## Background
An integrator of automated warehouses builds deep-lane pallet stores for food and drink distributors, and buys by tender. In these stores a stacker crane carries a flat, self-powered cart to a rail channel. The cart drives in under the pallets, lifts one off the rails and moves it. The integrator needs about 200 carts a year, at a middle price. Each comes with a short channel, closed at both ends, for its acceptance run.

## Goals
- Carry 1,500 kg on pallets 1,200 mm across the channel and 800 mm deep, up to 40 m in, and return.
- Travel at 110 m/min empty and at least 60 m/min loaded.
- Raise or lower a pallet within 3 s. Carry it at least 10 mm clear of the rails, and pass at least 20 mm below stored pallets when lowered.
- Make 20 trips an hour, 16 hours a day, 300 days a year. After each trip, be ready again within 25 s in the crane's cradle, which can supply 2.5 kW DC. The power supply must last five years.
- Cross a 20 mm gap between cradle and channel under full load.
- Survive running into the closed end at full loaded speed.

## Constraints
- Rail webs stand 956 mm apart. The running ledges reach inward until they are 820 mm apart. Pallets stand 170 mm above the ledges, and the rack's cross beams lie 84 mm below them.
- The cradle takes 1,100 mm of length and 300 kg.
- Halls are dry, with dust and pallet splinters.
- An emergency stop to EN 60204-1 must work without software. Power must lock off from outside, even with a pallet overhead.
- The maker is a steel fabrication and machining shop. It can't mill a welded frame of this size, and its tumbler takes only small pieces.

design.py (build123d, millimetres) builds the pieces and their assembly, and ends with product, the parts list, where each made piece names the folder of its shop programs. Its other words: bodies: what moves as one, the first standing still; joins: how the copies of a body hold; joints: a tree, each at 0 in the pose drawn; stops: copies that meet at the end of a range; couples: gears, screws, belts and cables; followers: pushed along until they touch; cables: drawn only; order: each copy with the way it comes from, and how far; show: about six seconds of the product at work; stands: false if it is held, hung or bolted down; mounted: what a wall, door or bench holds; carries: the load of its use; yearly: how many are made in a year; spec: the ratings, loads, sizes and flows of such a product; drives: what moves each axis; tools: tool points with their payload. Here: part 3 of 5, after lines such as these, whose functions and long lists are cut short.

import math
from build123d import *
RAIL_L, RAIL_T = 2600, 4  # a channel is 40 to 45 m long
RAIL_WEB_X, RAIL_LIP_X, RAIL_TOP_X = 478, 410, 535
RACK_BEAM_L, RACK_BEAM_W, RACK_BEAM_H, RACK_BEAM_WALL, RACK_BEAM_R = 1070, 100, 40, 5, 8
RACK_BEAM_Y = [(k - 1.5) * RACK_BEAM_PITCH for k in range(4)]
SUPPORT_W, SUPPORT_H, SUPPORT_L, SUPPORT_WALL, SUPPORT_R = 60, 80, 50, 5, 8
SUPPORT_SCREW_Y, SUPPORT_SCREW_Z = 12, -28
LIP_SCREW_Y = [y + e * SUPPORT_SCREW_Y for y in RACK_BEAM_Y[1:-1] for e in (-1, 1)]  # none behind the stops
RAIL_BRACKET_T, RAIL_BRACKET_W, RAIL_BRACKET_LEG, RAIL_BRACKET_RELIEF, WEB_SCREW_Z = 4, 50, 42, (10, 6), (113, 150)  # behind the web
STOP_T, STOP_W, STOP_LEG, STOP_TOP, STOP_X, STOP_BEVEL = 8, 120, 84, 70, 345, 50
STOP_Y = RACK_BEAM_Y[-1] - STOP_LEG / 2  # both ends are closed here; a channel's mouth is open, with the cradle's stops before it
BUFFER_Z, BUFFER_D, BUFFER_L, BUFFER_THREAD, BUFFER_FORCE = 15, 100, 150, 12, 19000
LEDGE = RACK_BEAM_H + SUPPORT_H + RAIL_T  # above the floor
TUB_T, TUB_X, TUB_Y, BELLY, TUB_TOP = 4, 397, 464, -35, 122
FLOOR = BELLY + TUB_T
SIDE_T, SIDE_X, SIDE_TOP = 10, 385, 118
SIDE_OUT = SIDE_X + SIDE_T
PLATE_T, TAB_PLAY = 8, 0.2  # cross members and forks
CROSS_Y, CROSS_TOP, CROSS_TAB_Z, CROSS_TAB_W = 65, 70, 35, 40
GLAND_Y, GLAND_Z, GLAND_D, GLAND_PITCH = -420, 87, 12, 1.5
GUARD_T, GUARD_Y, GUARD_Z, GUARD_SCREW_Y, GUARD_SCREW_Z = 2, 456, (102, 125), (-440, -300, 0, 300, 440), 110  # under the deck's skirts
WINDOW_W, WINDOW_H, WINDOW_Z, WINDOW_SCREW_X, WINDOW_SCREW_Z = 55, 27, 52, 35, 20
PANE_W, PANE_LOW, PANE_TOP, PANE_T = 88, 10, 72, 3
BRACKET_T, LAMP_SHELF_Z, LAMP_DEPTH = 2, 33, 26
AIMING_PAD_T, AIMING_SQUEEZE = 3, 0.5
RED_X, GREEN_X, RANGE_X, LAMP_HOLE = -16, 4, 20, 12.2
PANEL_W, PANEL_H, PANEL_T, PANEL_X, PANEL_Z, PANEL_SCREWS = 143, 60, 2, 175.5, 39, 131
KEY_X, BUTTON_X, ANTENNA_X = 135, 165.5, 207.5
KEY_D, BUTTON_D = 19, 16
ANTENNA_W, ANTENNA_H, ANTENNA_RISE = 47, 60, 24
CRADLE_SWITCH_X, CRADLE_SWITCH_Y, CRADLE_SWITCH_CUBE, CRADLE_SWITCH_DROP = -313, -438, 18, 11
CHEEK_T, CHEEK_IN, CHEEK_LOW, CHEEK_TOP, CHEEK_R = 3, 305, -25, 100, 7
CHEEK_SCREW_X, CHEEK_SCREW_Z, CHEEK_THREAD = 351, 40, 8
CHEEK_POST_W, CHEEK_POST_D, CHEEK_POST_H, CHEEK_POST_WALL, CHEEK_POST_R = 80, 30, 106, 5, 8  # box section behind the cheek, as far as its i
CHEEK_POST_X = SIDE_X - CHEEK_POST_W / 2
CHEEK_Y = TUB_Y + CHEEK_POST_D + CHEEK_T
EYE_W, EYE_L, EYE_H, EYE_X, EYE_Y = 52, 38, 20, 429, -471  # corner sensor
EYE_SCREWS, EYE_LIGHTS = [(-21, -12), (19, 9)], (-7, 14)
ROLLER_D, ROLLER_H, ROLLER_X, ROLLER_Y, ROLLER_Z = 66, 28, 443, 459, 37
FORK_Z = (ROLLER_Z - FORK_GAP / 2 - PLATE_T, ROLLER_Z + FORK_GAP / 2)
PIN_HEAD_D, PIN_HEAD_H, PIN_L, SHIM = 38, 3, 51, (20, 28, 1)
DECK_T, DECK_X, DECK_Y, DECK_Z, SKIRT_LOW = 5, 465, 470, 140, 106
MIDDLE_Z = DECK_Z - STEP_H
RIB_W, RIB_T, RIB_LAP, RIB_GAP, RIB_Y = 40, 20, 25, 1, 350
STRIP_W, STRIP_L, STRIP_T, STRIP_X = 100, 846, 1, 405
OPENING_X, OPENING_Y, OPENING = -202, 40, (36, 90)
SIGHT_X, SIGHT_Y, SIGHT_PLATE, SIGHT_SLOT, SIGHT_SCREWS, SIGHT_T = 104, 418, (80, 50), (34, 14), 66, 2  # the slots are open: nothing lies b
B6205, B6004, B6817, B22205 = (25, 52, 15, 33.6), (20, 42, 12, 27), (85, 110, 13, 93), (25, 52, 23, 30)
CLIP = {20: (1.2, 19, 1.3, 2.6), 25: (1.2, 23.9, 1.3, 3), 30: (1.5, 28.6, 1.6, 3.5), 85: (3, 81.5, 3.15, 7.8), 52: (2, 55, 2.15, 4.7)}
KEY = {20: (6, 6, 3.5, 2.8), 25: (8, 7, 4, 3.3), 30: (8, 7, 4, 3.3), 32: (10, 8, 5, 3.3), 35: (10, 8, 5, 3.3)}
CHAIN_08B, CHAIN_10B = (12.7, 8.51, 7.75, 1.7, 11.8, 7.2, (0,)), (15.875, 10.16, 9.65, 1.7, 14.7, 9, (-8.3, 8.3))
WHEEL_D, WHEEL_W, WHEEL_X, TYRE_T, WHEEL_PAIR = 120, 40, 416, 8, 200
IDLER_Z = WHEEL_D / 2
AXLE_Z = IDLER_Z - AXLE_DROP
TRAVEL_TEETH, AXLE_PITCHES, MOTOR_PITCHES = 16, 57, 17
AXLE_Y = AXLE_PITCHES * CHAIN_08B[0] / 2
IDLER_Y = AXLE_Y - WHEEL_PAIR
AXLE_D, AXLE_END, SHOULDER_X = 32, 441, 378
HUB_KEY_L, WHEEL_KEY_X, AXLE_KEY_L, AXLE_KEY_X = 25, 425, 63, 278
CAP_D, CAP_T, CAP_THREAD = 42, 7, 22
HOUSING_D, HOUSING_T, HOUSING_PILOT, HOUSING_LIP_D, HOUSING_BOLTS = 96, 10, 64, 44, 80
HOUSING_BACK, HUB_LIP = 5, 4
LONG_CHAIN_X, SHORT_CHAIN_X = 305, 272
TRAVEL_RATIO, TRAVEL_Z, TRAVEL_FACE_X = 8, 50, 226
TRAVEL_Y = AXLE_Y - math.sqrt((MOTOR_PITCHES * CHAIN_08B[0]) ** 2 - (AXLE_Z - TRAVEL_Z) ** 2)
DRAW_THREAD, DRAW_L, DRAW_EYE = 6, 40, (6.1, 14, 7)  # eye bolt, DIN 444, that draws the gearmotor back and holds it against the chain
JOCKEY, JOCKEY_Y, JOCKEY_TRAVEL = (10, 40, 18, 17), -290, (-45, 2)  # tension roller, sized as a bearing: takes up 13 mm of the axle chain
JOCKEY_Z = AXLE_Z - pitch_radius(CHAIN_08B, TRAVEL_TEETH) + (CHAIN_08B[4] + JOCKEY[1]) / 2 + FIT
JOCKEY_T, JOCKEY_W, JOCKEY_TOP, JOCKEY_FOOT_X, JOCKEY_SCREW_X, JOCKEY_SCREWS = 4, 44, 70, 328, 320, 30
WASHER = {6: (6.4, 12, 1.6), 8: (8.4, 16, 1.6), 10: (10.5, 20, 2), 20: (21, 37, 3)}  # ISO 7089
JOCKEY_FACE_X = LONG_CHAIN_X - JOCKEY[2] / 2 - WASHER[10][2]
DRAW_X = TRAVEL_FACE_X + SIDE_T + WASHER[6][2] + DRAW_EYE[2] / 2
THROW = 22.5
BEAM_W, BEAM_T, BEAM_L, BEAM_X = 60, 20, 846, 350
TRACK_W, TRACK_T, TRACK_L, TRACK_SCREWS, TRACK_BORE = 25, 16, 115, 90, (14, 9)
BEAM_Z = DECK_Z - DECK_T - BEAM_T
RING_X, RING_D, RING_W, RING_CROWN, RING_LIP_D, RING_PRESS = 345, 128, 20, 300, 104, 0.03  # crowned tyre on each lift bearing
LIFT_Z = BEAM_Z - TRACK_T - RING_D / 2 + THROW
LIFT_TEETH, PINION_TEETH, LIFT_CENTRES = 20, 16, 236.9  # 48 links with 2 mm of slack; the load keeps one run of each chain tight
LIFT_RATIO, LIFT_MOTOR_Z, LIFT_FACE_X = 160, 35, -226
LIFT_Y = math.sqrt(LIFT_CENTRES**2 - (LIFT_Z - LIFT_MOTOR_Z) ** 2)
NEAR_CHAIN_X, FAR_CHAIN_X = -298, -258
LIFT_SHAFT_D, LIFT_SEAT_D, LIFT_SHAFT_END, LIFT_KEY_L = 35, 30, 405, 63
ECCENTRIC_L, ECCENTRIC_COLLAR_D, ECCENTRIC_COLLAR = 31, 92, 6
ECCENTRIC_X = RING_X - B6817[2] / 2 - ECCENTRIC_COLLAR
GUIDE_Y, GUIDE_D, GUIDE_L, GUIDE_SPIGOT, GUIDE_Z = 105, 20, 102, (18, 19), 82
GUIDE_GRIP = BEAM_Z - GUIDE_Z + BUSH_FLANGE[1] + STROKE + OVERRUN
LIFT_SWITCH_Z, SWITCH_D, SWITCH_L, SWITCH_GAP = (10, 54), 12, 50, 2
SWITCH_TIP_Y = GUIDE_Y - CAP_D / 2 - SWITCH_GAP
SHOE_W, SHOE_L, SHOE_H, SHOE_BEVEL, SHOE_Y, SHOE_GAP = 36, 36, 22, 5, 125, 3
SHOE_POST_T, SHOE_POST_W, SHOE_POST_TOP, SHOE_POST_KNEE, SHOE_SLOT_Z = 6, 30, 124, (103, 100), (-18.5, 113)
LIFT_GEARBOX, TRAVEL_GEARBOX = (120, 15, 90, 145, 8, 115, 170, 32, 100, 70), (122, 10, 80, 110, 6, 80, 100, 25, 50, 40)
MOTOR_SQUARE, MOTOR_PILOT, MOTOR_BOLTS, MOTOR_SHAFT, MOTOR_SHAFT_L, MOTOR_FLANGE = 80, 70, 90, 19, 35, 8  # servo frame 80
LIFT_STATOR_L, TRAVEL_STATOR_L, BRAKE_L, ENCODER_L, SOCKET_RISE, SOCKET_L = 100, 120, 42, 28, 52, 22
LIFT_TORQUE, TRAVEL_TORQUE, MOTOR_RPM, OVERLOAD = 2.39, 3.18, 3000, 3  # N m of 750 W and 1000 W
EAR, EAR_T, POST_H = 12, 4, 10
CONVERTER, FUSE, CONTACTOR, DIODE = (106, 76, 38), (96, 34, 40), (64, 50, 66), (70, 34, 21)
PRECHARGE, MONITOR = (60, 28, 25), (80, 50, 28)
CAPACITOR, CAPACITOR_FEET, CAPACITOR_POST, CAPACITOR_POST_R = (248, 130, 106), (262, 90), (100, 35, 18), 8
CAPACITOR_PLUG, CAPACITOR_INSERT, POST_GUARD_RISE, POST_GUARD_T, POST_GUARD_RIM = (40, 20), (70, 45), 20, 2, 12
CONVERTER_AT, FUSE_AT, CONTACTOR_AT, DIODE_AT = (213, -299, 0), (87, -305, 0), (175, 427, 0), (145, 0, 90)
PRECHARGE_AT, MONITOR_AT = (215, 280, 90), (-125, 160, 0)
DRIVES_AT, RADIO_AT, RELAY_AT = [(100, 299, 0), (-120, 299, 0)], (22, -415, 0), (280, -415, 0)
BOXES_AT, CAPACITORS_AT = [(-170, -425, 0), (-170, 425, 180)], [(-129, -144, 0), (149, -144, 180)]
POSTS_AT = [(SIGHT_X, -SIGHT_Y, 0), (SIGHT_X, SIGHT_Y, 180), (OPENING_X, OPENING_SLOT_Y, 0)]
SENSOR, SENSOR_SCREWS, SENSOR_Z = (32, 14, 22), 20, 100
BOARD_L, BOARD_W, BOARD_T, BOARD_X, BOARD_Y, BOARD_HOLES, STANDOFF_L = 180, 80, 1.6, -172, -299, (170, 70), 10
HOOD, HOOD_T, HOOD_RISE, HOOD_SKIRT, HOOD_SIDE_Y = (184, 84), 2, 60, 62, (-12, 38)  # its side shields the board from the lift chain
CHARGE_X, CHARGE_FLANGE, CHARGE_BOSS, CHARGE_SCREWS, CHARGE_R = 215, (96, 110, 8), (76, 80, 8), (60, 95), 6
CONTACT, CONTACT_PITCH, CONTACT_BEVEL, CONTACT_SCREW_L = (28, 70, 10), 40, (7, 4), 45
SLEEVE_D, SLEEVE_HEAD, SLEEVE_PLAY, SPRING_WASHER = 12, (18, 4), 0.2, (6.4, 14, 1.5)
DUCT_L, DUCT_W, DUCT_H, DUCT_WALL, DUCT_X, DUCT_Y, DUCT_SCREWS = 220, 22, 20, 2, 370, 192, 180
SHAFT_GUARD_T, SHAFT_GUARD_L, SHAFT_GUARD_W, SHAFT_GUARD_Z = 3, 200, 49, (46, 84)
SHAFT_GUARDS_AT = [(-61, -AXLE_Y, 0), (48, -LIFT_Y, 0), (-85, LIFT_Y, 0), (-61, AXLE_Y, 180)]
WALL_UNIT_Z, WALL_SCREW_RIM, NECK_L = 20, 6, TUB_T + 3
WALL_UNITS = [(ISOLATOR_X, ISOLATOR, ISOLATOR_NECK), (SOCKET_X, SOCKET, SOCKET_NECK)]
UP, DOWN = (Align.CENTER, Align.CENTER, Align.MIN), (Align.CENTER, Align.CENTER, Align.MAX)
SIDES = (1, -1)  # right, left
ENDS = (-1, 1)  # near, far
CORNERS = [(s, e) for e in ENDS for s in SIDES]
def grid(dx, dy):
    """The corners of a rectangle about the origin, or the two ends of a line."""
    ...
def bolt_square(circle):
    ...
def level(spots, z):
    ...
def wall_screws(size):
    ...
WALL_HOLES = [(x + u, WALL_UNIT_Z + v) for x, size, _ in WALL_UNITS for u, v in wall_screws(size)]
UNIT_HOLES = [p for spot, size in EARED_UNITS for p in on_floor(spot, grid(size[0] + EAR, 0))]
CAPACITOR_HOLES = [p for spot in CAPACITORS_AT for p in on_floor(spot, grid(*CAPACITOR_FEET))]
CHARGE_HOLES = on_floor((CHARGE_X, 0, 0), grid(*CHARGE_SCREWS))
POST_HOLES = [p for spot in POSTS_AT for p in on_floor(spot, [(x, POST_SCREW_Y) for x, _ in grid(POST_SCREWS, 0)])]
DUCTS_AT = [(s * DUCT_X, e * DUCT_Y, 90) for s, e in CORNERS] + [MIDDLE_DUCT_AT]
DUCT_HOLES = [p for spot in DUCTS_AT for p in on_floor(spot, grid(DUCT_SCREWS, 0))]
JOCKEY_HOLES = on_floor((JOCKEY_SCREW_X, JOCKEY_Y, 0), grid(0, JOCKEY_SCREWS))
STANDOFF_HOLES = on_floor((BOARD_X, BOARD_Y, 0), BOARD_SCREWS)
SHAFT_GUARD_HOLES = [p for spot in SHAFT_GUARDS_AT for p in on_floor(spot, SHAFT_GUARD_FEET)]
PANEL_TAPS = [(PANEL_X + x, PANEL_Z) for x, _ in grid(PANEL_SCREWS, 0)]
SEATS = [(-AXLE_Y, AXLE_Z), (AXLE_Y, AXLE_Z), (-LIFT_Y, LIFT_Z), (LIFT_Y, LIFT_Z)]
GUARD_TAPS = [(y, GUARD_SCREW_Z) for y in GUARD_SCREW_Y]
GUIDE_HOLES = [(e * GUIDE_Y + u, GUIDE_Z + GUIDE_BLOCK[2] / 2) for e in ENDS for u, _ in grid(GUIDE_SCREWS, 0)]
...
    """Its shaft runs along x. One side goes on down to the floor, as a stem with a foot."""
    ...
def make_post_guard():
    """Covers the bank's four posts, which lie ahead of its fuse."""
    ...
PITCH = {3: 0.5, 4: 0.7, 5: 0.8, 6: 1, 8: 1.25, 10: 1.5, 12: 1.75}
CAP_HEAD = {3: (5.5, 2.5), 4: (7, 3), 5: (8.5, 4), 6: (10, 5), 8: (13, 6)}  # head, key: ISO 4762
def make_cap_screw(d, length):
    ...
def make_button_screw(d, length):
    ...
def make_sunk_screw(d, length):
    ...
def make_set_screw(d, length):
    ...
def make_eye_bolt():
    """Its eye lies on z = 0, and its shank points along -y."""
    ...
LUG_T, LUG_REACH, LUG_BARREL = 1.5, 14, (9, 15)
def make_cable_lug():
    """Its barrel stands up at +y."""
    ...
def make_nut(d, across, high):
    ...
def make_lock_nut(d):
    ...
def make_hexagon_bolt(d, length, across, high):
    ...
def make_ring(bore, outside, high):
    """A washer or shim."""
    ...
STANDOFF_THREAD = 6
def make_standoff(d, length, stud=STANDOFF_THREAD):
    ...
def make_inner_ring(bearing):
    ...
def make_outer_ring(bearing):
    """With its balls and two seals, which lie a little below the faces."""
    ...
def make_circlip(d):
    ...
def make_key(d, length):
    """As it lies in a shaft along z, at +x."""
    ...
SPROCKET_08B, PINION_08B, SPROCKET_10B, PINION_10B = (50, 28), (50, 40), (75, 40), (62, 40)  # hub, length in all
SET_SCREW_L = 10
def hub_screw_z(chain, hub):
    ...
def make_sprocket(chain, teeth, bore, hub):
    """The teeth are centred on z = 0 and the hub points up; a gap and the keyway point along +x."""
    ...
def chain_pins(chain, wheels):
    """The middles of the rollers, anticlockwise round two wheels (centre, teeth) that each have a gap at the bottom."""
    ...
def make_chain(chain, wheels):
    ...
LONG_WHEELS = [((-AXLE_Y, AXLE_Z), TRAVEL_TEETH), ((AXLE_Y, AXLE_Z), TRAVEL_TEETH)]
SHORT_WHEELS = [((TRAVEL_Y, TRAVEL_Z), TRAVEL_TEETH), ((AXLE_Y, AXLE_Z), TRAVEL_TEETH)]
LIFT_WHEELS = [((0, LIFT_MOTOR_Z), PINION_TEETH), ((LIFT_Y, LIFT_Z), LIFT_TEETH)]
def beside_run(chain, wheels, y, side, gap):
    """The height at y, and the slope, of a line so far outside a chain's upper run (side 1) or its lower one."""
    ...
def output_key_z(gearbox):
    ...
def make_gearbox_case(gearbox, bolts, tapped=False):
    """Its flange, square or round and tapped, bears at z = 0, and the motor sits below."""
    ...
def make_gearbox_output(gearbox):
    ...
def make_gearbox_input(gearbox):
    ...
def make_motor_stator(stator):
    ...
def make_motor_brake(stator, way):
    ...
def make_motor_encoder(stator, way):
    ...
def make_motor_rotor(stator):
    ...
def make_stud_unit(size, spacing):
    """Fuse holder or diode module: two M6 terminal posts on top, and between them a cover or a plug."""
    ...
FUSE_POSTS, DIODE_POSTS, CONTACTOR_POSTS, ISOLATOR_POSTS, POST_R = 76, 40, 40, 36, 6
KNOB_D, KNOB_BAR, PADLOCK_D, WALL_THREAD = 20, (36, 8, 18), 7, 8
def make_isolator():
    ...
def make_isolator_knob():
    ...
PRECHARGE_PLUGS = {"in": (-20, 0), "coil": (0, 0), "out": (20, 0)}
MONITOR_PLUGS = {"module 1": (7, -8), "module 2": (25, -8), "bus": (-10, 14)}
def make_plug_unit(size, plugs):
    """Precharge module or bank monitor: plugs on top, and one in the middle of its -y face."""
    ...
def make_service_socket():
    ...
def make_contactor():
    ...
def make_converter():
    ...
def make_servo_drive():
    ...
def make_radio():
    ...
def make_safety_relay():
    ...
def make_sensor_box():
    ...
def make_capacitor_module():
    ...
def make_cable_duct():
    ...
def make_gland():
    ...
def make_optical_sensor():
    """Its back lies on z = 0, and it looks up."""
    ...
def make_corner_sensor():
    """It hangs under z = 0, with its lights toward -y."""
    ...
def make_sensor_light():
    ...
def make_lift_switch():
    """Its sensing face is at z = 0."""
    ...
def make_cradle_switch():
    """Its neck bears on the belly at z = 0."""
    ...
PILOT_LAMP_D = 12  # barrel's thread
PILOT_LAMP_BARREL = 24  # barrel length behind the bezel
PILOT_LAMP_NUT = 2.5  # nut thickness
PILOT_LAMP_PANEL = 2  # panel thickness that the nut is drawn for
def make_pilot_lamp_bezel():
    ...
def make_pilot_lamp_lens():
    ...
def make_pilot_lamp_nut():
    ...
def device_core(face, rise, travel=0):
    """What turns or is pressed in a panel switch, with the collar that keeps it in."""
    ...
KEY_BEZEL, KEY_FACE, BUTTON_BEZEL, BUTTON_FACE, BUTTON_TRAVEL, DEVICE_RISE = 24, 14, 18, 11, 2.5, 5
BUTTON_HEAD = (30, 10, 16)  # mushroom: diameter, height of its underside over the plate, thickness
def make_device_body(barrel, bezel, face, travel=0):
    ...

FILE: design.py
def make_key_barrel():
    with BuildPart() as barrel:
        revolve(solid_section(device_core(KEY_FACE, DEVICE_RISE)), Axis.Z)
        with Locations((0, 0, DEVICE_RISE)):
            Box(1.6, 8, 20, mode=Mode.SUBTRACT)  # keyway
    return barrel.part


def make_stop_button():
    head, low, thick = BUTTON_HEAD
    with BuildPart() as button:
        revolve(solid_section(device_core(BUTTON_FACE, low) + [(head / 2, low), (head / 2, low + thick)]), Axis.Z)
        fillet(button.edges().group_by(Axis.Z)[-1], 5)
    return button.part


ANTENNA_STUD = 16


def make_antenna():
    rim, foot = 5, 4
    with BuildPart() as antenna:
        with BuildSketch():
            Ellipse(ANTENNA_W / 2, ANTENNA_H / 2)
        extrude(amount=foot)
        for turn in (0, 20, 40, 58, 72, 84):  # the dome, as quarter ellipses
            with BuildSketch(Plane.XY.offset(foot + (ANTENNA_RISE - foot) * math.sin(math.radians(turn)))):
                Ellipse((ANTENNA_W / 2 - rim) * math.cos(math.radians(turn)), (ANTENNA_H / 2 - rim) * math.cos(math.radians(turn)))
        loft()
        Cylinder(BUTTON_D / 2, ANTENNA_STUD, align=DOWN)
    return antenna.part


BUFFER_STUD, BUFFER_PLATE, BUFFER_NOSE = 30, 3, 8


def make_buffer_foot():
    with BuildPart() as foot:
        Cylinder(BUFFER_D / 2, BUFFER_PLATE, align=UP)
        Cylinder(BUFFER_THREAD / 2, BUFFER_STUD, align=DOWN)
    return foot.part


def make_buffer_rubber():
    with BuildPart() as rubber:
        with Locations((0, 0, BUFFER_PLATE)):
            Cylinder(BUFFER_D / 2, BUFFER_L - BUFFER_PLATE, align=UP)
        fillet(rubber.edges().group_by(Axis.Z)[-1], BUFFER_NOSE)
    return rubber.part


# ---------------------------------------------------------------- where the pieces go

EAST, WEST, FAR, NEAR, ABOVE, BELOW = (1, 0, 0), (-1, 0, 0), (0, 1, 0), (0, -1, 0), (0, 0, 1), (0, 0, -1)


def at(x, y, z, turn=0):
    return Location((x, y, z + LEDGE), (0, 0, turn))


def facing(x, y, z, way, x_dir=None):
    """With the piece's z along a way. On a shaft its x, with keyways and tooth gaps, points down."""
    return Location(Plane((x, y, z + LEDGE), x_dir or (BELOW if way[0] else EAST), way))


def upright(x, y, z, way):
    """For a plate that stands on its edge."""
    return facing(x, y, z, way, (-way[1], way[0], 0))


def and_far(places):
    """The far end is the near end turned round."""
    return places + [Rot(0, 0, 180) * place for place in places]


def on(places, spots, flip=False):
    """Spots in the coordinates of other pieces."""
    return [place * Location(spot, (180 * flip, 0, 0)) for place in places for spot in spots]


def wheel_places(x, ys, z=AXLE_Z):
    return [facing(s * x, y, z, (s, 0, 0)) for y in ys for s in SIDES]


DRIVEN_Y, IDLING_Y = (-AXLE_Y, AXLE_Y), (-IDLER_Y, IDLER_Y)
WALL_INSIDE, PANEL_FACE = TUB_T - TUB_Y, -TUB_Y - PANEL_T
LAMP_Y = WALL_INSIDE + PANE_T + LAMP_DEPTH
SHOES, SHOE_PLAY = [(NEAR_CHAIN_X, -1), (FAR_CHAIN_X, 1)], 0.05  # the near chain is slack on top, the far one below

P = {}  # the places of each piece's copies
P["Rail"] = and_far([at(0, 0, 0)])
P["Rack beam"] = [Pos(0, y, RACK_BEAM_H / 2) for y in RACK_BEAM_Y]
P["Rail support"] = and_far([Pos(RAIL_LIP_X + RAIL_T + SUPPORT_W / 2, y, RACK_BEAM_H + SUPPORT_H / 2) for y in RACK_BEAM_Y])
P["Rail bracket"] = and_far([at(RAIL_WEB_X + RAIL_T, y, 0) for y in RACK_BEAM_Y])
P["Web screw"] = and_far([facing(RAIL_WEB_X, y, z, WEST) for y in RACK_BEAM_Y for z in WEB_SCREW_Z])
P["Rail stop"] = and_far([at(s * STOP_X, STOP_Y, 0, 90) for s in SIDES])
P["Buffer foot"] = P["Buffer rubber"] = and_far([facing(s * STOP_X, STOP_Y, BUFFER_Z, NEAR) for s in SIDES])
P["Buffer nut"] = on(P["Buffer foot"], [(0, 0, -STOP_T)], flip=True)
P["End plate"] = and_far([upright(0, RACK_BEAM_Y[-1], 0, NEAR)])
P["Rail screw"] = and_far([facing(RAIL_LIP_X, y, SUPPORT_SCREW_Z, WEST) for y in LIP_SCREW_Y])

P["Tub"] = [at(0, 0, 0)]
P["Side plate"] = and_far([upright(SIDE_X, 0, 0, EAST)])
P["Corner plate"] = and_far([upright(s * (SIDE_X - CORNER_PLATE[0] / 2), WALL_INSIDE, FLOOR + CORNER_PLATE[1] / 2, NEAR) for s in SIDES])
P["Side guard"] = on(P["Side plate"], [(0, 0, SIDE_T)])
P["Guard screw"] = on(P["Side guard"], level(GUARD_TAPS, GUARD_T))
P["Cross member"] = [upright(0, y, 0, NEAR) for y in (-CROSS_Y, CROSS_Y + PLATE_T)]
P["Lift motor plate"] = [upright(LIFT_FACE_X - SIDE_T, 0, LIFT_MOTOR_Z, EAST)]
P["Travel motor plate"] = [upright(TRAVEL_FACE_X, TRAVEL_Y, TRAVEL_Z, EAST)]
ROLLER_AXES = [at(s * ROLLER_X, e * ROLLER_Y, 0, 90 - 90 * s) for s, e in CORNERS]
P["Fork plate"] = on(ROLLER_AXES, [(0, 0, z) for z in FORK_Z])

P["Guide roller"] = on(ROLLER_AXES, [(0, 0, ROLLER_Z - ROLLER_H / 2)])
P["Roller bearing outer ring"] = P["Roller bearing inner ring"] = [
    place * end for place in P["Guide roller"] for end in (Location((0, 0, B6004[2]), (180, 0, 0)), Pos(0, 0, ROLLER_H - B6004[2]))]
P["Roller spacer"] = on(P["Guide roller"], [(0, 0, B6004[2])])
P["Roller shim"] = on(P["Guide roller"], [(0, 0, -SHIM[2]), (0, 0, ROLLER_H)])
P["Roller pin"] = on(ROLLER_AXES, [(0, 0, FORK_Z[1] + PLATE_T)])
P["Pin circlip"] = on(P["Roller pin"], [(0, 0, -PIN_GRIP)], flip=True)

P["Sensor cheek"] = P["Plain cheek"] = and_far([at(0, 0, 0)])
P["Cheek post"] = and_far([facing(s * CHEEK_POST_X, -TUB_Y - CHEEK_POST_D / 2, CHEEK_SCREW_Z, (0, 0, s), (s, 0, 0)) for s in SIDES])
P["Cheek screw"] = and_far([facing(s * CHEEK_SCREW_X, -CHEEK_Y, CHEEK_SCREW_Z, NEAR) for s in SIDES])
P["Corner sensor"] = and_far([at(EYE_X, EYE_Y, CHEEK_TOP - CHEEK_T)])
P["Green light"], P["Red light"] = (and_far([facing(EYE_X + x, EYE_Y - EYE_L / 2, CHEEK_TOP - CHEEK_T - EYE_H / 2, NEAR)]) for x in EYE_LIGHTS)
P["Corner sensor screw"] = on(P["Corner sensor"], level(EYE_SCREWS, CHEEK_T))
P["Corner sensor nut"] = on(P["Corner sensor"], level(EYE_SCREWS, -EYE_H), flip=True)
P["Cable gland"] = and_far([facing(SIDE_X, GLAND_Y, GLAND_Z, WEST)])

P["Window pane"] = and_far([upright(0, WALL_INSIDE, 0, FAR)])
P["Lamp bracket"] = and_far([at(0, WALL_INSIDE + PANE_T, 0)])
P["Window screw"] = and_far([facing(s * WINDOW_SCREW_X, -TUB_Y, WINDOW_SCREW_Z, NEAR) for s in SIDES])
P["Window nut"] = on(P["Window screw"], [(0, 0, -TUB_T - PANE_T - 2 * BRACKET_T)], flip=True)
P["Red lamp"], P["Green lamp"] = (and_far([facing(x, LAMP_Y, WINDOW_Z, NEAR)]) for x in (RED_X, GREEN_X))
for colour in ("Red", "Green"):
    P[f"{colour} lamp lens"] = P[f"{colour} lamp nut"] = P[f"{colour} lamp"]
P["Aiming pad"] = and_far([facing(RANGE_X, LAMP_Y, WINDOW_Z, NEAR, ABOVE)])
P["Range sensor"] = on(P["Aiming pad"], [(0, 0, AIMING_PAD_T - AIMING_SQUEEZE)])
P["Aiming screw"] = on(P["Aiming pad"], level(grid(SENSOR_SCREWS, 0), -BRACKET_T), flip=True)
P["Approach bracket"] = on(P["Lamp bracket"], [(0, BRACKET_T, 0)])
P["Approach sensor"] = [place * APPROACH_SEAT for place in P["Approach bracket"]]
P["Sensor post"] = [at(x, y, 0, turn) for x, y, turn in POSTS_AT]
P["Pallet sensor"] = on(P["Sensor post"], [(0, 0, SENSOR_Z)])
P["Sensor screw"] = on(P["Pallet sensor"] + P["Approach sensor"], level(grid(SENSOR_SCREWS, 0), -BRACKET_T), flip=True)
P["Post screw"] = [at(x, y, FLOOR + BRACKET_T) for x, y in POST_HOLES]

P["Control plate"] = [upright(PANEL_X, -TUB_Y, PANEL_Z, NEAR)]
P["Control plate screw"] = [facing(x, PANEL_FACE, z, NEAR) for x, z in PANEL_TAPS]

P["Key switch"] = P["Key barrel"] = [facing(KEY_X, PANEL_FACE, PANEL_Z, NEAR)]
P["Stop switch"] = P["Stop button"] = [facing(BUTTON_X, PANEL_FACE, PANEL_Z, NEAR)]
P["Antenna"] = [facing(ANTENNA_X, PANEL_FACE, PANEL_Z, NEAR)]
P["Key switch nut"] = on(P["Key switch"], [(0, 0, -PANEL_T)], flip=True)
P["Panel nut"] = on(P["Stop switch"] + P["Antenna"], [(0, 0, -PANEL_T)], flip=True)
P["Cradle switch"] = [at(CRADLE_SWITCH_X, CRADLE_SWITCH_Y, BELLY)]
P["Cradle switch nut"] = on(P["Cradle switch"], [(0, 0, TUB_T)])

P["Deck plate"] = [at(0, 0, 0)]
P["Deck end"] = and_far([at(0, 0, 0)])
P["Deck rib"] = and_far([at(0, -RIB_Y, RIB_TOP)])
P["Grip strip"] = [at(s * STRIP_X, 0, DECK_Z) for s in SIDES]
P["Opening plate"] = [at(OPENING_X, OPENING_Y, MIDDLE_Z - DECK_T - SIGHT_T)]
P["Sight plate"] = [at(SIGHT_X, e * SIGHT_Y, MIDDLE_Z) for e in ENDS]
P["Sight plate screw"] = [at(x, y, MIDDLE_Z + SIGHT_T) for x, y in SIGHT_TAPS]
P["Deck screw"] = [at(x, y, DECK_Z) for x, y in DECK_HOLES]
P["Lift beam"] = [facing(s * BEAM_X, 0, BEAM_Z + BEAM_T / 2, (0, 0, s), (s, 0, 0)) for s in SIDES]
P["Track"] = [facing(s * RING_X, e * LIFT_Y, BEAM_Z - TRACK_T, BELOW, FAR) for s in SIDES for e in ENDS]
P["Track screw"] = on(P["Track"], level(grid(TRACK_SCREWS, 0), -TRACK_BORE[1]))
P["Guide block"] = [at(s * BEAM_X, e * GUIDE_Y, GUIDE_Z, 90 - 90 * s) for s in SIDES for e in ENDS]
P["Slotted bush"], P["Guide bush"] = P["Guide block"][:2], P["Guide block"][2:]
P["Guide pin"] = [facing(s * BEAM_X, e * GUIDE_Y, BEAM_Z, BELOW) for s in SIDES for e in ENDS]
P["Guide circlip"] = on(P["Guide pin"], [(0, 0, GUIDE_GRIP)])
P["Lift flag"] = on(P["Guide pin"][-1:], [(0, 0, GUIDE_L)])
P["Flag screw"] = on(P["Lift flag"], [(0, 0, CAP_T)])
P["Guide block screw"] = [facing(s * SIDE_OUT, y, z, (s, 0, 0)) for s in SIDES for y, z in GUIDE_HOLES]
P["Lift switch"] = [facing(-BEAM_X, SWITCH_TIP_Y, z, FAR) for z in LIFT_SWITCH_Z]
P["Lift switch nut"] = [facing(-BEAM_X, y, z, way) for y, way in ((CROSS_Y + PLATE_T, FAR), (CROSS_Y, NEAR)) for z in LIFT_SWITCH_Z]

CHAIN_SIDES = (1, 1, -1, -1)  # of the four shafts
P["Bearing housing"], P["Free housing"] = ([facing(way * s * SIDE_OUT, y, z, (way * s, 0, 0)) for (y, z), s in zip(SEATS, CHAIN_SIDES)] for way in (1, -1))
P["Shaft bearing outer ring"] = P["Shaft bearing inner ring"] = [facing(s * SHOULDER_X, y, z, (s, 0, 0)) for y, z in SEATS for s in SIDES]
P["Housing circlip"] = on(P["Bearing housing"], [(0, 0, HOUSING_CLIP)], flip=True)
P["Journal circlip"] = on(P["Shaft bearing inner ring"][4:], [(0, 0, B22205[2])])
P["Housing screw"] = on(P["Bearing housing"] + P["Free housing"], level(bolt_square(HOUSING_BOLTS), HOUSING_T))
P["Axle"] = [facing(0, y, AXLE_Z, EAST) for y in DRIVEN_Y]
P["Wheel key"] = wheel_places(WHEEL_KEY_X, DRIVEN_Y)
P["Axle key"] = on(P["Axle"], [(0, 0, AXLE_KEY_X)])
P["Axle sprocket"] = [facing(x, y, AXLE_Z, WEST) for x, y in ((LONG_CHAIN_X, -AXLE_Y), (SHORT_CHAIN_X, AXLE_Y), (LONG_CHAIN_X, AXLE_Y))]
P["Wheel spacer"] = wheel_places(BEARING_OUT, DRIVEN_Y)
P["Drive hub"] = P["Drive tyre"] = wheel_places(WHEEL_X, DRIVEN_Y)
P["Wheel cap"] = on(P["Drive hub"], [(0, 0, HUB_FACE)])
P["Wheel screw"] = on(P["Wheel cap"], [(0, 0, CAP_T)])
P["Stub axle"] = wheel_places(SIDE_OUT, IDLING_Y, IDLER_Z)
P["Stub washer"] = on(P["Stub axle"], [(0, 0, -SIDE_T)], flip=True)
P["Stub nut"] = on(P["Stub washer"], [(0, 0, WASHER[20][2])])
P["Idler hub"] = P["Idler tyre"] = wheel_places(WHEEL_X, IDLING_Y, IDLER_Z)
P["Idler bearing outer ring"] = P["Idler bearing inner ring"] = on(P["Idler hub"], [(0, 0, IDLER_SEAT + B6205[2]), (0, 0, IDLER_SEAT)])
P["Hub circlip"] = on(P["Idler hub"], [(0, 0, IDLER_SEAT)], flip=True)
P["Stub circlip"] = on(P["Idler hub"], [(0, 0, WHEEL_W - HUB_LIP)])

P["Lift shaft"] = [facing(0, e * LIFT_Y, LIFT_Z, EAST) for e in ENDS]
P["Lift shaft key"] = on(P["Lift shaft"], [(0, 0, LIFT_KEY_X)])
P["Eccentric key"] = on(P["Lift shaft"], [(0, 0, s * ECCENTRIC_KEY_X) for s in SIDES])
P["Lift sprocket"] = [facing(NEAR_CHAIN_X, -LIFT_Y, LIFT_Z, EAST), facing(FAR_CHAIN_X, LIFT_Y, LIFT_Z, WEST)]
P["Eccentric"] = [facing(s * ECCENTRIC_X, e * LIFT_Y, LIFT_Z - THROW, (s, 0, 0)) for s, e in CORNERS]
P["Lift bearing outer ring"] = P["Lift bearing inner ring"] = on(P["Eccentric"], [(0, 0, ECCENTRIC_COLLAR)])
P["Lift tyre"] = on(P["Lift bearing outer ring"], [(0, 0, B6817[2] / 2)])
P["Eccentric circlip"] = on(P["Eccentric"], [(0, 0, ECCENTRIC_COLLAR + B6817[2])])
P["Lift shaft circlip"] = on(P["Eccentric"], [(-THROW, 0, ECCENTRIC_L)])

for axis, box, flange in (("Lift", LIFT_GEARBOX, facing(LIFT_FACE_X, 0, LIFT_MOTOR_Z, WEST)), ("Travel", TRAVEL_GEARBOX, facing(TRAVEL_FACE_X, TRAVEL_Y, TRAVEL_Z, EAST))):
    P.update({f"{axis} gearbox {part}": [flange] for part in ("case", "input", "output")})
    P.update({f"{axis} motor {part}": on([flange], [(0, 0, -box[6])]) for part in ("stator", "rotor", "brake", "encoder")})
    P[f"{axis} gearbox key"] = on([flange], [(0, 0, output_key_z(box))])
P["Lift gearbox screw"] = on(P["Lift gearbox case"], level(LIFT_BOLTS, -LIFT_GEARBOX[1]), flip=True)
P["Travel gearbox washer"] = on(P["Travel gearbox case"], level(sorted(TRAVEL_BOLTS, key=lambda spot: spot[1]), SIDE_T))
P["Draw bolt"], P["Travel gearbox screw"] = (on(washers, [(0, 0, WASHER[6][2])]) for washers in (P["Travel gearbox washer"][:1], P["Travel gearbox washer"][1:]))
P["Eye screw"] = on(P["Draw bolt"], [(0, 0, DRAW_EYE[2])])
P["Draw washer"] = [facing(DRAW_X, CROSS_Y, TRAVEL_Z, NEAR)]
P["Draw nut"] = on(P["Draw washer"], [(0, 0, WASHER[6][2])])
P["Motor screw"] = on(P["Lift motor stator"] + P["Travel motor stator"], level(bolt_square(MOTOR_BOLTS), -MOTOR_FLANGE), flip=True)
P["Lift pinion"] = [facing(x, 0, LIFT_MOTOR_Z, WEST) for x in (FAR_CHAIN_X, NEAR_CHAIN_X)]
P["Travel pinion"] = [facing(SHORT_CHAIN_X, TRAVEL_Y, TRAVEL_Z, WEST)]
SPROCKETS = {"Axle sprocket": (CHAIN_08B, TRAVEL_TEETH, AXLE_D, SPROCKET_08B), "Travel pinion": (CHAIN_08B, TRAVEL_TEETH, TRAVEL_GEARBOX[7], PINION_08B),
             "Lift sprocket": (CHAIN_10B, LIFT_TEETH, LIFT_SHAFT_D, SPROCKET_10B), "Lift pinion": (CHAIN_10B, PINION_TEETH, LIFT_GEARBOX[7], PINION_10B)}
P["Set screw"] = [place * Location((-bore / 2 - SET_SCREW_L, 0, hub_screw_z(chain, hub)), (0, -90, 0)) for name, (chain, _, bore, hub) in SPROCKETS.items() for place in P[name]]
P["Axle chain"], P["Motor chain"] = ([upright(x, 0, 0, EAST)] for x in (LONG_CHAIN_X, SHORT_CHAIN_X))
P["Lift chain"] = [upright(NEAR_CHAIN_X, 0, 0, WEST), upright(FAR_CHAIN_X, 0, 0, EAST)]
SHOE_SEATS = [(x, e, *beside_run(CHAIN_10B, LIFT_WHEELS, SHOE_Y, -e, SHOE_H / 2 + SHOE_PLAY)) for x, e in SHOES]
P["Chain shoe"] = [at(x, e * SHOE_Y, z) * Rot(90 - 90 * e + e * rise, 0, 0) for x, e, z, rise in SHOE_SEATS]
P["Shoe pin"] = [facing(x - e * (SHOE_W / 2 + SHOE_GAP), e * SHOE_Y, z, (-e, 0, 0)) for x, e, z, _ in SHOE_SEATS]
P["Shoe post"] = [upright(x - e * (SHOE_W / 2 + SHOE_GAP + SHOE_POST_T), 0, 0, (e, 0, 0)) for x, e in SHOES]
P["Shoe washer"] = on(P["Shoe pin"], [(0, 0, SHOE_POST_T)])
P["Chain shoe screw"] = on(P["Shoe washer"], [(0, 0, WASHER[8][2])])
P["Tension bracket"] = [at(0, JOCKEY_Y, 0)]
P["Tension bracket screw"] = [at(x, y, FLOOR + JOCKEY_T) for x, y in JOCKEY_HOLES]
P["Tension washer"] = [facing(JOCKEY_FACE_X, JOCKEY_Y, JOCKEY_Z, EAST), facing(JOCKEY_FACE_X - JOCKEY_T, JOCKEY_Y, JOCKEY_Z, WEST)]
P["Tension roller"], P["Tension nut"] = (on([washer], [(0, 0, WASHER[10][2])]) for washer in P["Tension washer"])
P["Tension roller inner ring"] = P["Tension roller"]
P["Tension bolt"] = on(P["Tension roller"], [(0, 0, JOCKEY[2])])

for name, spots in {"Converter": [CONVERTER_AT], "Fuse holder": [FUSE_AT], "Contactor": [CONTACTOR_AT], "Charging diode": [DIODE_AT], "Servo drive": DRIVES_AT,
                    "Radio": [RADIO_AT], "Safety relay": [RELAY_AT], "Sensor box": BOXES_AT, "Capacitor module": CAPACITORS_AT,
                    "Precharge module": [PRECHARGE_AT], "Bank monitor": [MONITOR_AT]}.items():
    P[name] = [at(x, y, FLOOR, turn) for x, y, turn in spots]
P["Isolator"], P["Service socket"] = ([facing(x, -WALL_INSIDE, WALL_UNIT_Z, FAR)] for x, *_ in WALL_UNITS)
P["Isolator knob"] = on(P["Isolator"], [(0, 0, NECK_L)])
P["Wall screw"] = [facing(x, TUB_Y, z, FAR) for x, z in WALL_HOLES]
P["Shaft guard"] = [at(x, y, 0, turn) for x, y, turn in SHAFT_GUARDS_AT]
P["Shaft guard screw"] = [at(x, y, FLOOR + SHAFT_GUARD_T) for x, y in SHAFT_GUARD_HOLES]
P["Guard standoff"] = [at(x, y, FLOOR + CAPACITOR[2]) for x, y in POST_GUARD_HOLES]
P["Post guard"] = [at(0, 0, FLOOR + CAPACITOR[2] + POST_GUARD_RISE)]
P["Post guard screw"] = on(P["Post guard"], level(POST_GUARD_HOLES, POST_GUARD_T))
P["Unit screw"] = [at(x, y, FLOOR + EAR_T) for x, y in UNIT_HOLES + CAPACITOR_HOLES]
P["Cable duct"] = [at(x, y, FLOOR, turn) for x, y, turn in DUCTS_AT]
P["Duct screw"] = [at(x, y, FLOOR + DUCT_WALL) for x, y in DUCT_HOLES]
P["Standoff"] = [at(x, y, FLOOR) for x, y in STANDOFF_HOLES]
P["Controller board"] = [at(BOARD_X, BOARD_Y, FLOOR + STANDOFF_L)]
P["Hood standoff"], P["Board screw"] = (on(feet, [(0, 0, STANDOFF_L + BOARD_T)]) for feet in (P["Standoff"][:4], P["Standoff"][4:]))
P["Board hood"] = on(P["Controller board"], [(0, 0, BOARD_T + HOOD_RISE)])
P["Hood screw"] = on(P["Board hood"], level(grid(*BOARD_HOLES), HOOD_T))
P["Charge insulator"] = [at(CHARGE_X, 0, FLOOR)]
P["Insulator screw"] = [at(x, y, FLOOR + CHARGE_FLANGE[2]) for x, y in CHARGE_HOLES]
P["Charge shoe"] = on(P["Charge insulator"], level(grid(CONTACT_PITCH, 0), -CHARGE_BOSS[2] - CONTACT[2]), flip=True)
P["Charge shoe screw"] = on(P["Charge shoe"], level(grid(0, CONTACT_PITCH), 0))
P["Charge sleeve"] = on(P["Charge insulator"], level(grid(CONTACT_PITCH, CONTACT_PITCH), CHARGE_FLANGE[2]))
SLEEVE_TOPS = on(P["Charge sleeve"], [(0, 0, SLEEVE_HEAD[1])])
P["Charge lug"] = [SLEEVE_TOPS[1], SLEEVE_TOPS[2] * Rot(0, 0, 180)]
P["Charge shoe washer"] = [SLEEVE_TOPS[0], *on(P["Charge lug"], [(0, 0, LUG_T)]), SLEEVE_TOPS[3]]
P["Charge shoe nut"] = on(P["Charge shoe washer"], [(0, 0, SPRING_WASHER[2])])


def copies(piece, name):
    return [place * piece for place in P[name]]


if __name__ == "__main__":
    assembly = Compound(children=[
        *copies(make_rail(), "Rail"),  # Rail
        *copies(make_rack_beam(), "Rack beam"),  # Rack beam
        *copies(make_rail_support(), "Rail support"),  # Rail support
        *copies(make_rail_bracket(), "Rail bracket"),  # Rail bracket
        *copies(make_rail_stop(), "Rail stop"),  # Rail stop
        *copies(make_cap_screw(5, 10), "Rail screw"),  # Rail screw
        *copies(make_button_screw(6, 10), "Web screw"),  # Web screw
        *copies(make_end_plate(), "End plate"),  # End plate
        *copies(make_buffer_foot(), "Buffer foot"),  # Buffer foot
        *copies(make_buffer_rubber(), "Buffer rubber"),  # Buffer rubber
        *copies(make_lock_nut(BUFFER_THREAD), "Buffer nut"),  # Buffer nut
        *copies(make_tub(), "Tub"),  # Tub
        *copies(make_side_plate(), "Side plate"),  # Side plate
        *copies(make_corner_plate(), "Corner plate"),  # Corner plate
        *copies(make_side_guard(), "Side guard"),  # Side guard
        *copies(make_button_screw(4, 10), "Guard screw"),  # Guard screw
        *copies(make_cross_member(), "Cross member"),  # Cross member
        *copies(make_lift_motor_plate(), "Lift motor plate"),  # Lift motor plate
        *copies(make_travel_motor_plate(), "Travel motor plate"),  # Travel motor plate
        *copies(make_fork_plate(), "Fork plate"),  # Fork plate
        *copies(make_cheek_post(), "Cheek post"),  # Cheek post
        *copies(make_shoe_post(), "Shoe post"),  # Shoe post
        *copies(make_guide_roller(), "Guide roller"),  # Guide roller
        *copies(make_outer_ring(B6004), "Roller bearing outer ring"),  # Roller bearing outer ring
        *copies(make_inner_ring(B6004), "Roller bearing inner ring"),  # Roller bearing inner ring
        *copies(make_roller_spacer(), "Roller spacer"),  # Roller spacer
        *copies(make_ring(*SHIM), "Roller shim"),  # Roller shim
        *copies(make_roller_pin(), "Roller pin"),  # Roller pin
        *copies(make_circlip(20), "Pin circlip"),  # Pin circlip
        *copies(make_sensor_cheek(), "Sensor cheek"),  # Sensor cheek
        *copies(make_plain_cheek(), "Plain cheek"),  # Plain cheek
        *copies(make_button_screw(CHEEK_THREAD, 10), "Cheek screw"),  # Cheek screw
        *copies(make_corner_sensor(), "Corner sensor"),  # Corner sensor
        *copies(make_sensor_light(), "Green light"),  # Green light
        *copies(make_sensor_light(), "Red light"),  # Red light
        *copies(make_cap_screw(4, 30), "Corner sensor screw"),  # Corner sensor screw
        *copies(make_lock_nut(4), "Corner sensor nut"),  # Corner sensor nut
        *copies(make_gland(), "Cable gland"),  # Cable gland
        *copies(make_window_pane(), "Window pane"),  # Window pane
        *copies(make_lamp_bracket(), "Lamp bracket"),  # Lamp bracket
        *copies(make_button_screw(4, 20), "Window screw"),  # Window screw
        *copies(make_lock_nut(4), "Window nut"),  # Window nut
        *copies(make_pilot_lamp_bezel(), "Red lamp"),  # Red lamp
        *copies(make_pilot_lamp_lens(), "Red lamp lens"),  # Red lamp lens
        *copies(make_pilot_lamp_nut(), "Red lamp nut"),  # Red lamp nut
        *copies(make_pilot_lamp_bezel(), "Green lamp"),  # Green lamp
        *copies(make_pilot_lamp_lens(), "Green lamp lens"),  # Green lamp lens
        *copies(make_pilot_lamp_nut(), "Green lamp nut"),  # Green lamp nut
        *copies(make_optical_sensor(), "Range sensor"),  # Range sensor
        *copies(make_aiming_pad(), "Aiming pad"),  # Aiming pad
        *copies(make_cap_screw(3, 10), "Aiming screw"),  # Aiming screw
        *copies(make_approach_bracket(), "Approach bracket"),  # Approach bracket
        *copies(make_optical_sensor(), "Approach sensor"),  # Approach sensor
        *copies(make_sensor_post(), "Sensor post"),  # Sensor post
        *copies(make_optical_sensor(), "Pallet sensor"),  # Pallet sensor
        *copies(make_cap_screw(3, 8), "Sensor screw"),  # Sensor screw
        *copies(make_button_screw(4, 6), "Post screw"),  # Post screw
        *copies(make_control_plate(), "Control plate"),  # Control plate
        *copies(make_button_screw(4, 6), "Control plate screw"),  # Control plate screw
        *copies(make_device_body(KEY_D, KEY_BEZEL, KEY_FACE), "Key switch"),  # Key switch
        *copies(make_key_barrel(), "Key barrel"),  # Key barrel
        *copies(make_device_body(BUTTON_D, BUTTON_BEZEL, BUTTON_FACE, BUTTON_TRAVEL), "Stop switch"),  # Stop switch
        *copies(make_stop_button(), "Stop button"),  # Stop button
        *copies(make_antenna(), "Antenna"),  # Antenna
        *copies(make_nut(KEY_D, 22, 3), "Key switch nut"),  # Key switch nut
        *copies(make_nut(BUTTON_D, 19, 2.5), "Panel nut"),  # Panel nut
        *copies(make_cradle_switch(), "Cradle switch"),  # Cradle switch
        *copies(make_nut(SWITCH_D, 17, 4), "Cradle switch nut"),  # Cradle switch nut
        *copies(make_deck_plate(), "Deck plate"),  # Deck plate
        *copies(make_deck_end(), "Deck end"),  # Deck end
        *copies(make_deck_rib(), "Deck rib"),  # Deck rib
        *copies(make_grip_strip(), "Grip strip"),  # Grip strip
        *copies(make_opening_plate(), "Opening plate"),  # Opening plate
        *copies(make_sight_plate(), "Sight plate"),  # Sight plate
        *copies(make_button_screw(4, 6), "Sight plate screw"),  # Sight plate screw
        *copies(make_sunk_screw(6, 16), "Deck screw"),  # Deck screw
        *copies(make_lift_beam(), "Lift beam"),  # Lift beam
        *copies(make_track(), "Track"),  # Track
        *copies(make_cap_screw(8, 25), "Track screw"),  # Track screw
        *copies(make_guide_block(), "Guide block"),  # Guide block
        *copies(make_guide_bush(), "Guide bush"),  # Guide bush
        *copies(make_slotted_bush(), "Slotted bush"),  # Slotted bush
        *copies(make_guide_pin(), "Guide pin"),  # Guide pin
        *copies(make_circlip(GUIDE_D), "Guide circlip"),  # Guide circlip
        *copies(make_wheel_cap(), "Lift flag"),  # Lift flag
        *copies(make_sunk_screw(10, 25), "Flag screw"),  # Flag screw
        *copies(make_cap_screw(8, 20), "Guide block screw"),  # Guide block screw
        *copies(make_lift_switch(), "Lift switch"),  # Lift switch
        *copies(make_nut(SWITCH_D, 17, 4), "Lift switch nut"),  # Lift switch nut
        *copies(make_bearing_housing(), "Bearing housing"),  # Bearing housing
        *copies(make_free_housing(), "Free housing"),  # Free housing
        *copies(make_outer_ring(B22205), "Shaft bearing outer ring"),  # Shaft bearing outer ring
        *copies(make_inner_ring(B22205), "Shaft bearing inner ring"),  # Shaft bearing inner ring
        *copies(make_circlip(52), "Housing circlip"),  # Housing circlip
        *copies(make_circlip(25), "Journal circlip"),  # Journal circlip
        *copies(make_cap_screw(8, 20), "Housing screw"),  # Housing screw
        *copies(make_axle(), "Axle"),  # Axle
        *copies(make_key(B6205[0], HUB_KEY_L), "Wheel key"),  # Wheel key
        *copies(make_key(AXLE_D, AXLE_KEY_L), "Axle key"),  # Axle key
        *copies(make_sprocket(*SPROCKETS["Axle sprocket"]), "Axle sprocket"),  # Axle sprocket
        *copies(make_wheel_spacer(), "Wheel spacer"),  # Wheel spacer
        *copies(make_drive_hub(), "Drive hub"),  # Drive hub
        *copies(make_tyre(), "Drive tyre"),  # Drive tyre
        *copies(make_wheel_cap(), "Wheel cap"),  # Wheel cap
        *copies(make_sunk_screw(10, 25), "Wheel screw"),  # Wheel screw
        *copies(make_stub_axle(), "Stub axle"),  # Stub axle
        *copies(make_ring(*WASHER[20]), "Stub washer"),  # Stub washer
        *copies(make_nut(20, 30, 10), "Stub nut"),  # Stub nut
        *copies(make_idler_hub(), "Idler hub"),  # Idler hub
        *copies(make_tyre(), "Idler tyre"),  # Idler tyre
        *copies(make_outer_ring(B6205), "Idler bearing outer ring"),  # Idler bearing outer ring
        *copies(make_inner_ring(B6205), "Idler bearing inner ring"),  # Idler bearing inner ring
        *copies(make_circlip(52), "Hub circlip"),  # Hub circlip
        *copies(make_circlip(25), "Stub circlip"),  # Stub circlip
        *copies(make_lift_shaft(), "Lift shaft"),  # Lift shaft
        *copies(make_key(LIFT_SHAFT_D, LIFT_KEY_L), "Lift shaft key"),  # Lift shaft key
        *copies(make_key(LIFT_SEAT_D, HUB_KEY_L), "Eccentric key"),  # Eccentric key
        *copies(make_sprocket(*SPROCKETS["Lift sprocket"]), "Lift sprocket"),  # Lift sprocket
        *copies(make_eccentric(), "Eccentric"),  # Eccentric
        *copies(make_outer_ring(B6817), "Lift bearing outer ring"),  # Lift bearing outer ring
        *copies(make_inner_ring(B6817), "Lift bearing inner ring"),  # Lift bearing inner ring
        *copies(make_lift_tyre(), "Lift tyre"),  # Lift tyre
        *copies(make_circlip(85), "Eccentric circlip"),  # Eccentric circlip
        *copies(make_circlip(30), "Lift shaft circlip"),  # Lift shaft circlip
        *copies(make_gearbox_case(LIFT_GEARBOX, LIFT_BOLTS), "Lift gearbox case"),  # Lift gearbox case
        *copies(make_gearbox_input(LIFT_GEARBOX), "Lift gearbox input"),  # Lift gearbox input
        *copies(make_gearbox_output(LIFT_GEARBOX), "Lift gearbox output"),  # Lift gearbox output

        *copies(make_motor_stator(LIFT_STATOR_L), "Lift motor stator"),  # Lift motor stator
        *copies(make_motor_rotor(LIFT_STATOR_L), "Lift motor rotor"),  # Lift motor rotor
        *copies(make_motor_brake(LIFT_STATOR_L, -1), "Lift motor brake"),  # Lift motor brake
        *copies(make_motor_encoder(LIFT_STATOR_L, -1), "Lift motor encoder"),  # Lift motor encoder
        *copies(make_cap_screw(8, 25), "Lift gearbox screw"),  # Lift gearbox screw
        *copies(make_key(LIFT_GEARBOX[7], LIFT_GEARBOX[9]), "Lift gearbox key"),  # Lift gearbox key
        *copies(make_gearbox_case(TRAVEL_GEARBOX, TRAVEL_BOLTS, tapped=True), "Travel gearbox case"),  # Travel gearbox case
        *copies(make_gearbox_input(TRAVEL_GEARBOX), "Travel gearbox input"),  # Travel gearbox input
        *copies(make_gearbox_output(TRAVEL_GEARBOX), "Travel gearbox output"),  # Travel gearbox output
        *copies(make_motor_stator(TRAVEL_STATOR_L), "Travel motor stator"),  # Travel motor stator
        *copies(make_motor_rotor(TRAVEL_STATOR_L), "Travel motor rotor"),  # Travel motor rotor
        *copies(make_motor_brake(TRAVEL_STATOR_L, 1), "Travel motor brake"),  # Travel motor brake
        *copies(make_motor_encoder(TRAVEL_STATOR_L, 1), "Travel motor encoder"),  # Travel motor encoder
        *copies(make_ring(*WASHER[6]), "Travel gearbox washer"),  # Travel gearbox washer
        *copies(make_cap_screw(6, 20), "Travel gearbox screw"),  # Travel gearbox screw
        *copies(make_eye_bolt(), "Draw bolt"),  # Draw bolt
        *copies(make_cap_screw(6, 30), "Eye screw"),  # Eye screw
        *copies(make_ring(*WASHER[6]), "Draw washer"),  # Draw washer
        *copies(make_lock_nut(DRAW_THREAD), "Draw nut"),  # Draw nut
        *copies(make_key(TRAVEL_GEARBOX[7], TRAVEL_GEARBOX[9]), "Travel gearbox key"),  # Travel gearbox key
        *copies(make_cap_screw(5, 20), "Motor screw"),  # Motor screw
        *copies(make_sprocket(*SPROCKETS["Lift pinion"]), "Lift pinion"),  # Lift pinion
        *copies(make_sprocket(*SPROCKETS["Travel pinion"]), "Travel pinion"),  # Travel pinion
        *copies(make_set_screw(6, SET_SCREW_L), "Set screw"),  # Set screw
        *copies(make_chain(CHAIN_08B, LONG_WHEELS), "Axle chain"),  # Axle chain
        *copies(make_chain(CHAIN_08B, SHORT_WHEELS), "Motor chain"),  # Motor chain
        *copies(make_chain(CHAIN_10B, LIFT_WHEELS), "Lift chain"),  # Lift chain
        *copies(make_chain_shoe(), "Chain shoe"),  # Chain shoe
        *copies(make_shoe_pin(), "Shoe pin"),  # Shoe pin
        *copies(make_ring(*WASHER[8]), "Shoe washer"),  # Shoe washer
        *copies(make_cap_screw(8, 20), "Chain shoe screw"),  # Chain shoe screw
        *copies(make_tension_bracket(), "Tension bracket"),  # Tension bracket
        *copies(make_cap_screw(4, 8), "Tension bracket screw"),  # Tension bracket screw
        *copies(make_outer_ring(JOCKEY), "Tension roller"),  # Tension roller
        *copies(make_inner_ring(JOCKEY), "Tension roller inner ring"),  # Tension roller inner ring
        *copies(make_ring(*WASHER[10]), "Tension washer"),  # Tension washer
        *copies(make_hexagon_bolt(10, 40, 16, 6.4), "Tension bolt"),  # Tension bolt
        *copies(make_lock_nut(10), "Tension nut"),  # Tension nut
        *copies(make_converter(), "Converter"),  # Converter
        *copies(make_stud_unit(FUSE, FUSE_POSTS), "Fuse holder"),  # Fuse holder
        *copies(make_contactor(), "Contactor"),  # Contactor
        *copies(make_stud_unit(DIODE, DIODE_POSTS), "Charging diode"),  # Charging diode
        *copies(make_servo_drive(), "Servo drive"),  # Servo drive
        *copies(make_radio(), "Radio"),  # Radio
        *copies(make_safety_relay(), "Safety relay"),  # Safety relay
        *copies(make_sensor_box(), "Sensor box"),  # Sensor box
        *copies(make_capacitor_module(), "Capacitor module"),  # Capacitor module
        *copies(make_isolator(), "Isolator"),  # Isolator
        *copies(make_isolator_knob(), "Isolator knob"),  # Isolator knob
        *copies(make_plug_unit(PRECHARGE, PRECHARGE_PLUGS), "Precharge module"),  # Precharge module
        *copies(make_plug_unit(MONITOR, MONITOR_PLUGS), "Bank monitor"),  # Bank monitor
        *copies(make_service_socket(), "Service socket"),  # Service socket
        *copies(make_button_screw(4, 10), "Wall screw"),  # Wall screw
        *copies(make_shaft_guard(), "Shaft guard"),  # Shaft guard
        *copies(make_cap_screw(4, 8), "Shaft guard screw"),  # Shaft guard screw
        *copies(make_standoff(4, POST_GUARD_RISE), "Guard standoff"),  # Guard standoff
        *copies(make_post_guard(), "Post guard"),  # Post guard
        *copies(make_button_screw(4, 6), "Post guard screw"),  # Post guard screw
        *copies(make_cap_screw(4, 8), "Unit screw"),  # Unit screw
        *copies(make_cable_duct(), "Cable duct"),  # Cable duct
        *copies(make_button_screw(4, 6), "Duct screw"),  # Duct screw
        *copies(make_standoff(3, STANDOFF_L, TUB_T), "Standoff"),  # Standoff
        *copies(make_controller_board(), "Controller board"),  # Controller board
        *copies(make_cap_screw(3, 6), "Board screw"),  # Board screw
        *copies(make_standoff(3, HOOD_RISE), "Hood standoff"),  # Hood standoff
        *copies(make_board_hood(), "Board hood"),  # Board hood
        *copies(make_cap_screw(3, 6), "Hood screw"),  # Hood screw
        *copies(make_charge_insulator(), "Charge insulator"),  # Charge insulator
        *copies(make_cap_screw(4, 12), "Insulator screw"),  # Insulator screw
        *copies(make_charge_shoe(), "Charge shoe"),  # Charge shoe
        *copies(make_sunk_screw(6, CONTACT_SCREW_L), "Charge shoe screw"),  # Charge shoe screw
        *copies(make_charge_sleeve(), "Charge sleeve"),  # Charge sleeve
        *copies(make_cable_lug(), "Charge lug"),  # Charge lug
        *copies(make_ring(*SPRING_WASHER), "Charge shoe washer"),  # Charge shoe washer
        *copies(make_lock_nut(6), "Charge shoe nut"),  # Charge shoe nut
    ])


# ---------------------------------------------------------------- parts list

S235, S355, DC01, C45, CRMO, POM = "mild steel S235", "structural steel S355", "steel DC01", "steel C45", "alloy steel 42CrMo4", "acetal (POM)"
BRONZE = "phosphor bronze"
YELLOW, ORANGE, TAN = "#f59b05 paint", "#e8571e paint", "#c9a063 plastic"
BUFFER, EYE = "cellular polyurethane buffer 100 x 150 on a plate with stud M12 x 30, 630 J at 19 kN", "photoelectric sensor with two status lights, 24 V 35 mA, PNP"
KEY_SWITCH, STOP_SWITCH = "key switch 19 mm, two positions, 24 V 2 A", "latching emergency stop button for a 16 mm hole, red mushroom head 30 mm, two direct-opening NC contacts, 24 V 2 A"
RED_LAMP, GREEN_LAMP = (f"panel indicator lamp 12 mm, LED, 24 V DC, {colour}" for colour in ("red", "green"))
TENSIONER = "chain tension roller 40 x 18, polyamide tread on a sealed ball bearing, bore 10"
LIFT_BEARING = "deep groove ball bearing 6817-2RS C3, 85 x 110 x 13, 19.5 kN, 16.6 kN static"
SHAFT_BEARING = "sealed spherical roller bearing BS2-2205-2RS, 25 x 52 x 23, 49 kN, greased, self-aligning"
MAIN_SWITCH = "battery isolator switch 60 V 150 A for a panel, on and off, lockable, with terminal covers"
LIFT_REDUCER = f"planetary gearbox size 120, three stages, {LIFT_RATIO}:1, 350 N m rated, 700 peak, sealed"
TRAVEL_REDUCER = f"planetary gearbox size 90, one stage, {TRAVEL_RATIO}:1, 50 N m rated, 100 peak, round flange, shaft 25, sealed"
LIFT_MOTOR, TRAVEL_MOTOR = (f"brushless servo motor 48 V {watts} W {MOTOR_RPM} rpm, frame 80, with 24 V brake of 4.5 N m and encoder" for watts in (750, 1000))


def made(material, finish):
    return {"material": material, "finish": finish}


def standard(name):
    return {"bought": name}


def plated(name):
    return {**standard(name), "finish": "zinc steel"}


def unit(name, material, finish, grams, *threads):
    return {"bought": name, "material": material, "finish": finish, "grams": grams, **({"threads": list(threads)} if threads else {})}


def male(d, z0, z1, pitch=None, spot=(0, 0)):
    return {"male": True, "d": d, "pitch": pitch or PITCH[d], "from": [*spot, z0], "to": [*spot, z1]}


def female(*sizes, **more):
    return {**male(*sizes, **more), "male": False}


def adapter_threads(gearbox):
    return [female(5, -gearbox[6], 16 - gearbox[6], spot=spot) for spot in bolt_square(MOTOR_BOLTS)]


def flange_threads(gearbox):
    return [female(gearbox[4], 0, -gearbox[1], spot=spot) for spot in TRAVEL_BOLTS]


def wall_threads(size):
    return [female(4, 0, -WALL_THREAD, spot=spot) for spot in wall_screws(size)]


def circlip(d, grams):
    t, groove, wide, _ = CLIP[d]
    kind = "shaft circlip DIN 471" if groove < d else "bore circlip DIN 472"
    return {**unit(f"{kind} {d} x {t}, groove {groove} x {wide}", "spring steel", "blackened spring steel", grams), "flexible": True}


def panel_nut(d, across, high, grams):
    return unit(f"thin panel nut M{d}x1, hexagon {across}, {high} thick, brass", "brass", "nickel", grams, female(d, 0, high, 1))


def standoff(d, length, stud, material, finish, grams):
    name = f"male-female hexagon standoff M{d} x {length} + {stud}, {CAP_HEAD[d][0]} across flats, {material}"
    return unit(name, material, finish, grams, male(d, 0, -stud), female(d, length, length - STANDOFF_THREAD))


def key(d, length):
    wide, high = KEY[d][:2]
    return unit(f"feather key {wide} x {high} x {length}, DIN 6885 form A", C45, "bright steel", round(wide * high * length * 0.0074, 1))


def sprocket(name, size, grams):
    links, teeth, bore, hub = SPROCKETS[name]
    z = hub_screw_z(links, hub)
    tapped = {"male": False, "d": 6, "pitch": PITCH[6], "from": [-hub[0] / 2, 0, z], "to": [-bore / 2, 0, z]}
    return unit(f"sprocket {size}, {teeth} teeth, bore {bore}, keyway {KEY[bore][0]}", C45, "steel", grams, tapped)


def chain(size, links, wheels, grams_a_mm):
    count = len(chain_pins(links, wheels))
    return unit(f"roller chain {size}, {count} pitches", "steel", "grey steel", round(count * links[0] * grams_a_mm))


SENSOR_THREADS = [female(3, 0, 7, spot=spot) for spot in grid(SENSOR_SCREWS, 0)]
DRAW_SHANK = {"male": True, "d": DRAW_THREAD, "pitch": PITCH[DRAW_THREAD], "from": [0, -DRAW_EYE[1], DRAW_EYE[2] / 2], "to": [0, -DRAW_L, DRAW_EYE[2] / 2]}
CAPACITOR_THREADS = [female(4, CAPACITOR[2], CAPACITOR[2] - STANDOFF_THREAD - 2, spot=(CAPACITOR_INSERT[0], e * CAPACITOR_INSERT[1])) for e in ENDS]
PIECES = {
    "Rail": made("galvanised steel DX51D", "zinc steel"),
    "Rack beam": made(S355, ORANGE),
    "Rail support": made(S235, ORANGE),
    "Rail stop": made(S355, ORANGE),
    "Rail bracket": made(S235, ORANGE),
    "Rail screw": plated("ISO4762 M5x10"),
    "Web screw": plated("ISO7380 M6x10"),
    "End plate": made(S235, ORANGE),
    "Buffer foot": unit(BUFFER, "zinc steel", "zinc steel", 210, male(BUFFER_THREAD, 0, -BUFFER_STUD)),
    "Buffer rubber": unit(BUFFER, "polyurethane foam", "black rubber", 600),
    "Buffer nut": plated("ISO7040 M12"),
    "Tub": made(S235, YELLOW),
    "Side plate": made(S355, YELLOW),
    "Corner plate": made(S235, YELLOW),
    "Side guard": made(DC01, YELLOW),
    "Guard screw": plated("ISO7380 M4x10"),
    "Cross member": made(S355, YELLOW),
    "Lift motor plate": made(S355, YELLOW),
    "Travel motor plate": made(S355, YELLOW),
    "Fork plate": made(S355, YELLOW),
    "Cheek post": made(S355, YELLOW),
    "Shoe post": made(S235, YELLOW),
    "Guide roller": made(C45, "zinc steel"),
    "Roller bearing outer ring": standard("BEARING 6004"),
    "Roller bearing inner ring": standard("BEARING 6004"),
    "Roller spacer": made(C45, "steel"),
    "Roller shim": unit("shim ring 20 x 28 x 1, steel, DIN 988", "steel", "steel", 2.4),
    "Roller pin": made(C45, "zinc steel"),
    "Pin circlip": circlip(20, 1.3),
    "Sensor cheek": made(S235, YELLOW),
    "Plain cheek": made(S235, YELLOW),
    "Cheek screw": plated("ISO7380 M8x10"),
    "Corner sensor": unit(EYE, "PBT", "#27408f plastic", 58),
    "Green light": unit(EYE, "PC", "#2fd06a plastic", 0.1),
    "Red light": unit(EYE, "PC", "#e8283c plastic", 0.1),
    "Corner sensor screw": plated("ISO4762 M4x30"),
    "Corner sensor nut": plated("ISO10511 M4"),
    "Cable gland": standard("GLAND M12"),
    "Window pane": made("acrylic", "clear"),
    "Lamp bracket": made(DC01, "black paint"),
    "Window screw": plated("ISO7380 M4x20"),
    "Window nut": standard("ISO10511 M4"),
    "Red lamp": unit(RED_LAMP, "brass, nickel-plated", "nickel", 11.8, male(PILOT_LAMP_D, 0, 2 - PILOT_LAMP_BARREL, 1)),
    "Red lamp lens": unit(RED_LAMP, "PC", "#e8283c plastic", 0.2),
    "Red lamp nut": unit(RED_LAMP, "brass, nickel-plated", "nickel", 1.7, female(PILOT_LAMP_D, -PILOT_LAMP_PANEL, -PILOT_LAMP_PANEL - PILOT_LAMP_NUT, 1)),
    "Green lamp": unit(GREEN_LAMP, "brass, nickel-plated", "nickel", 11.8, male(PILOT_LAMP_D, 0, 2 - PILOT_LAMP_BARREL, 1)),
    "Green lamp lens": unit(GREEN_LAMP, "PC", "#2fd06a plastic", 0.2),
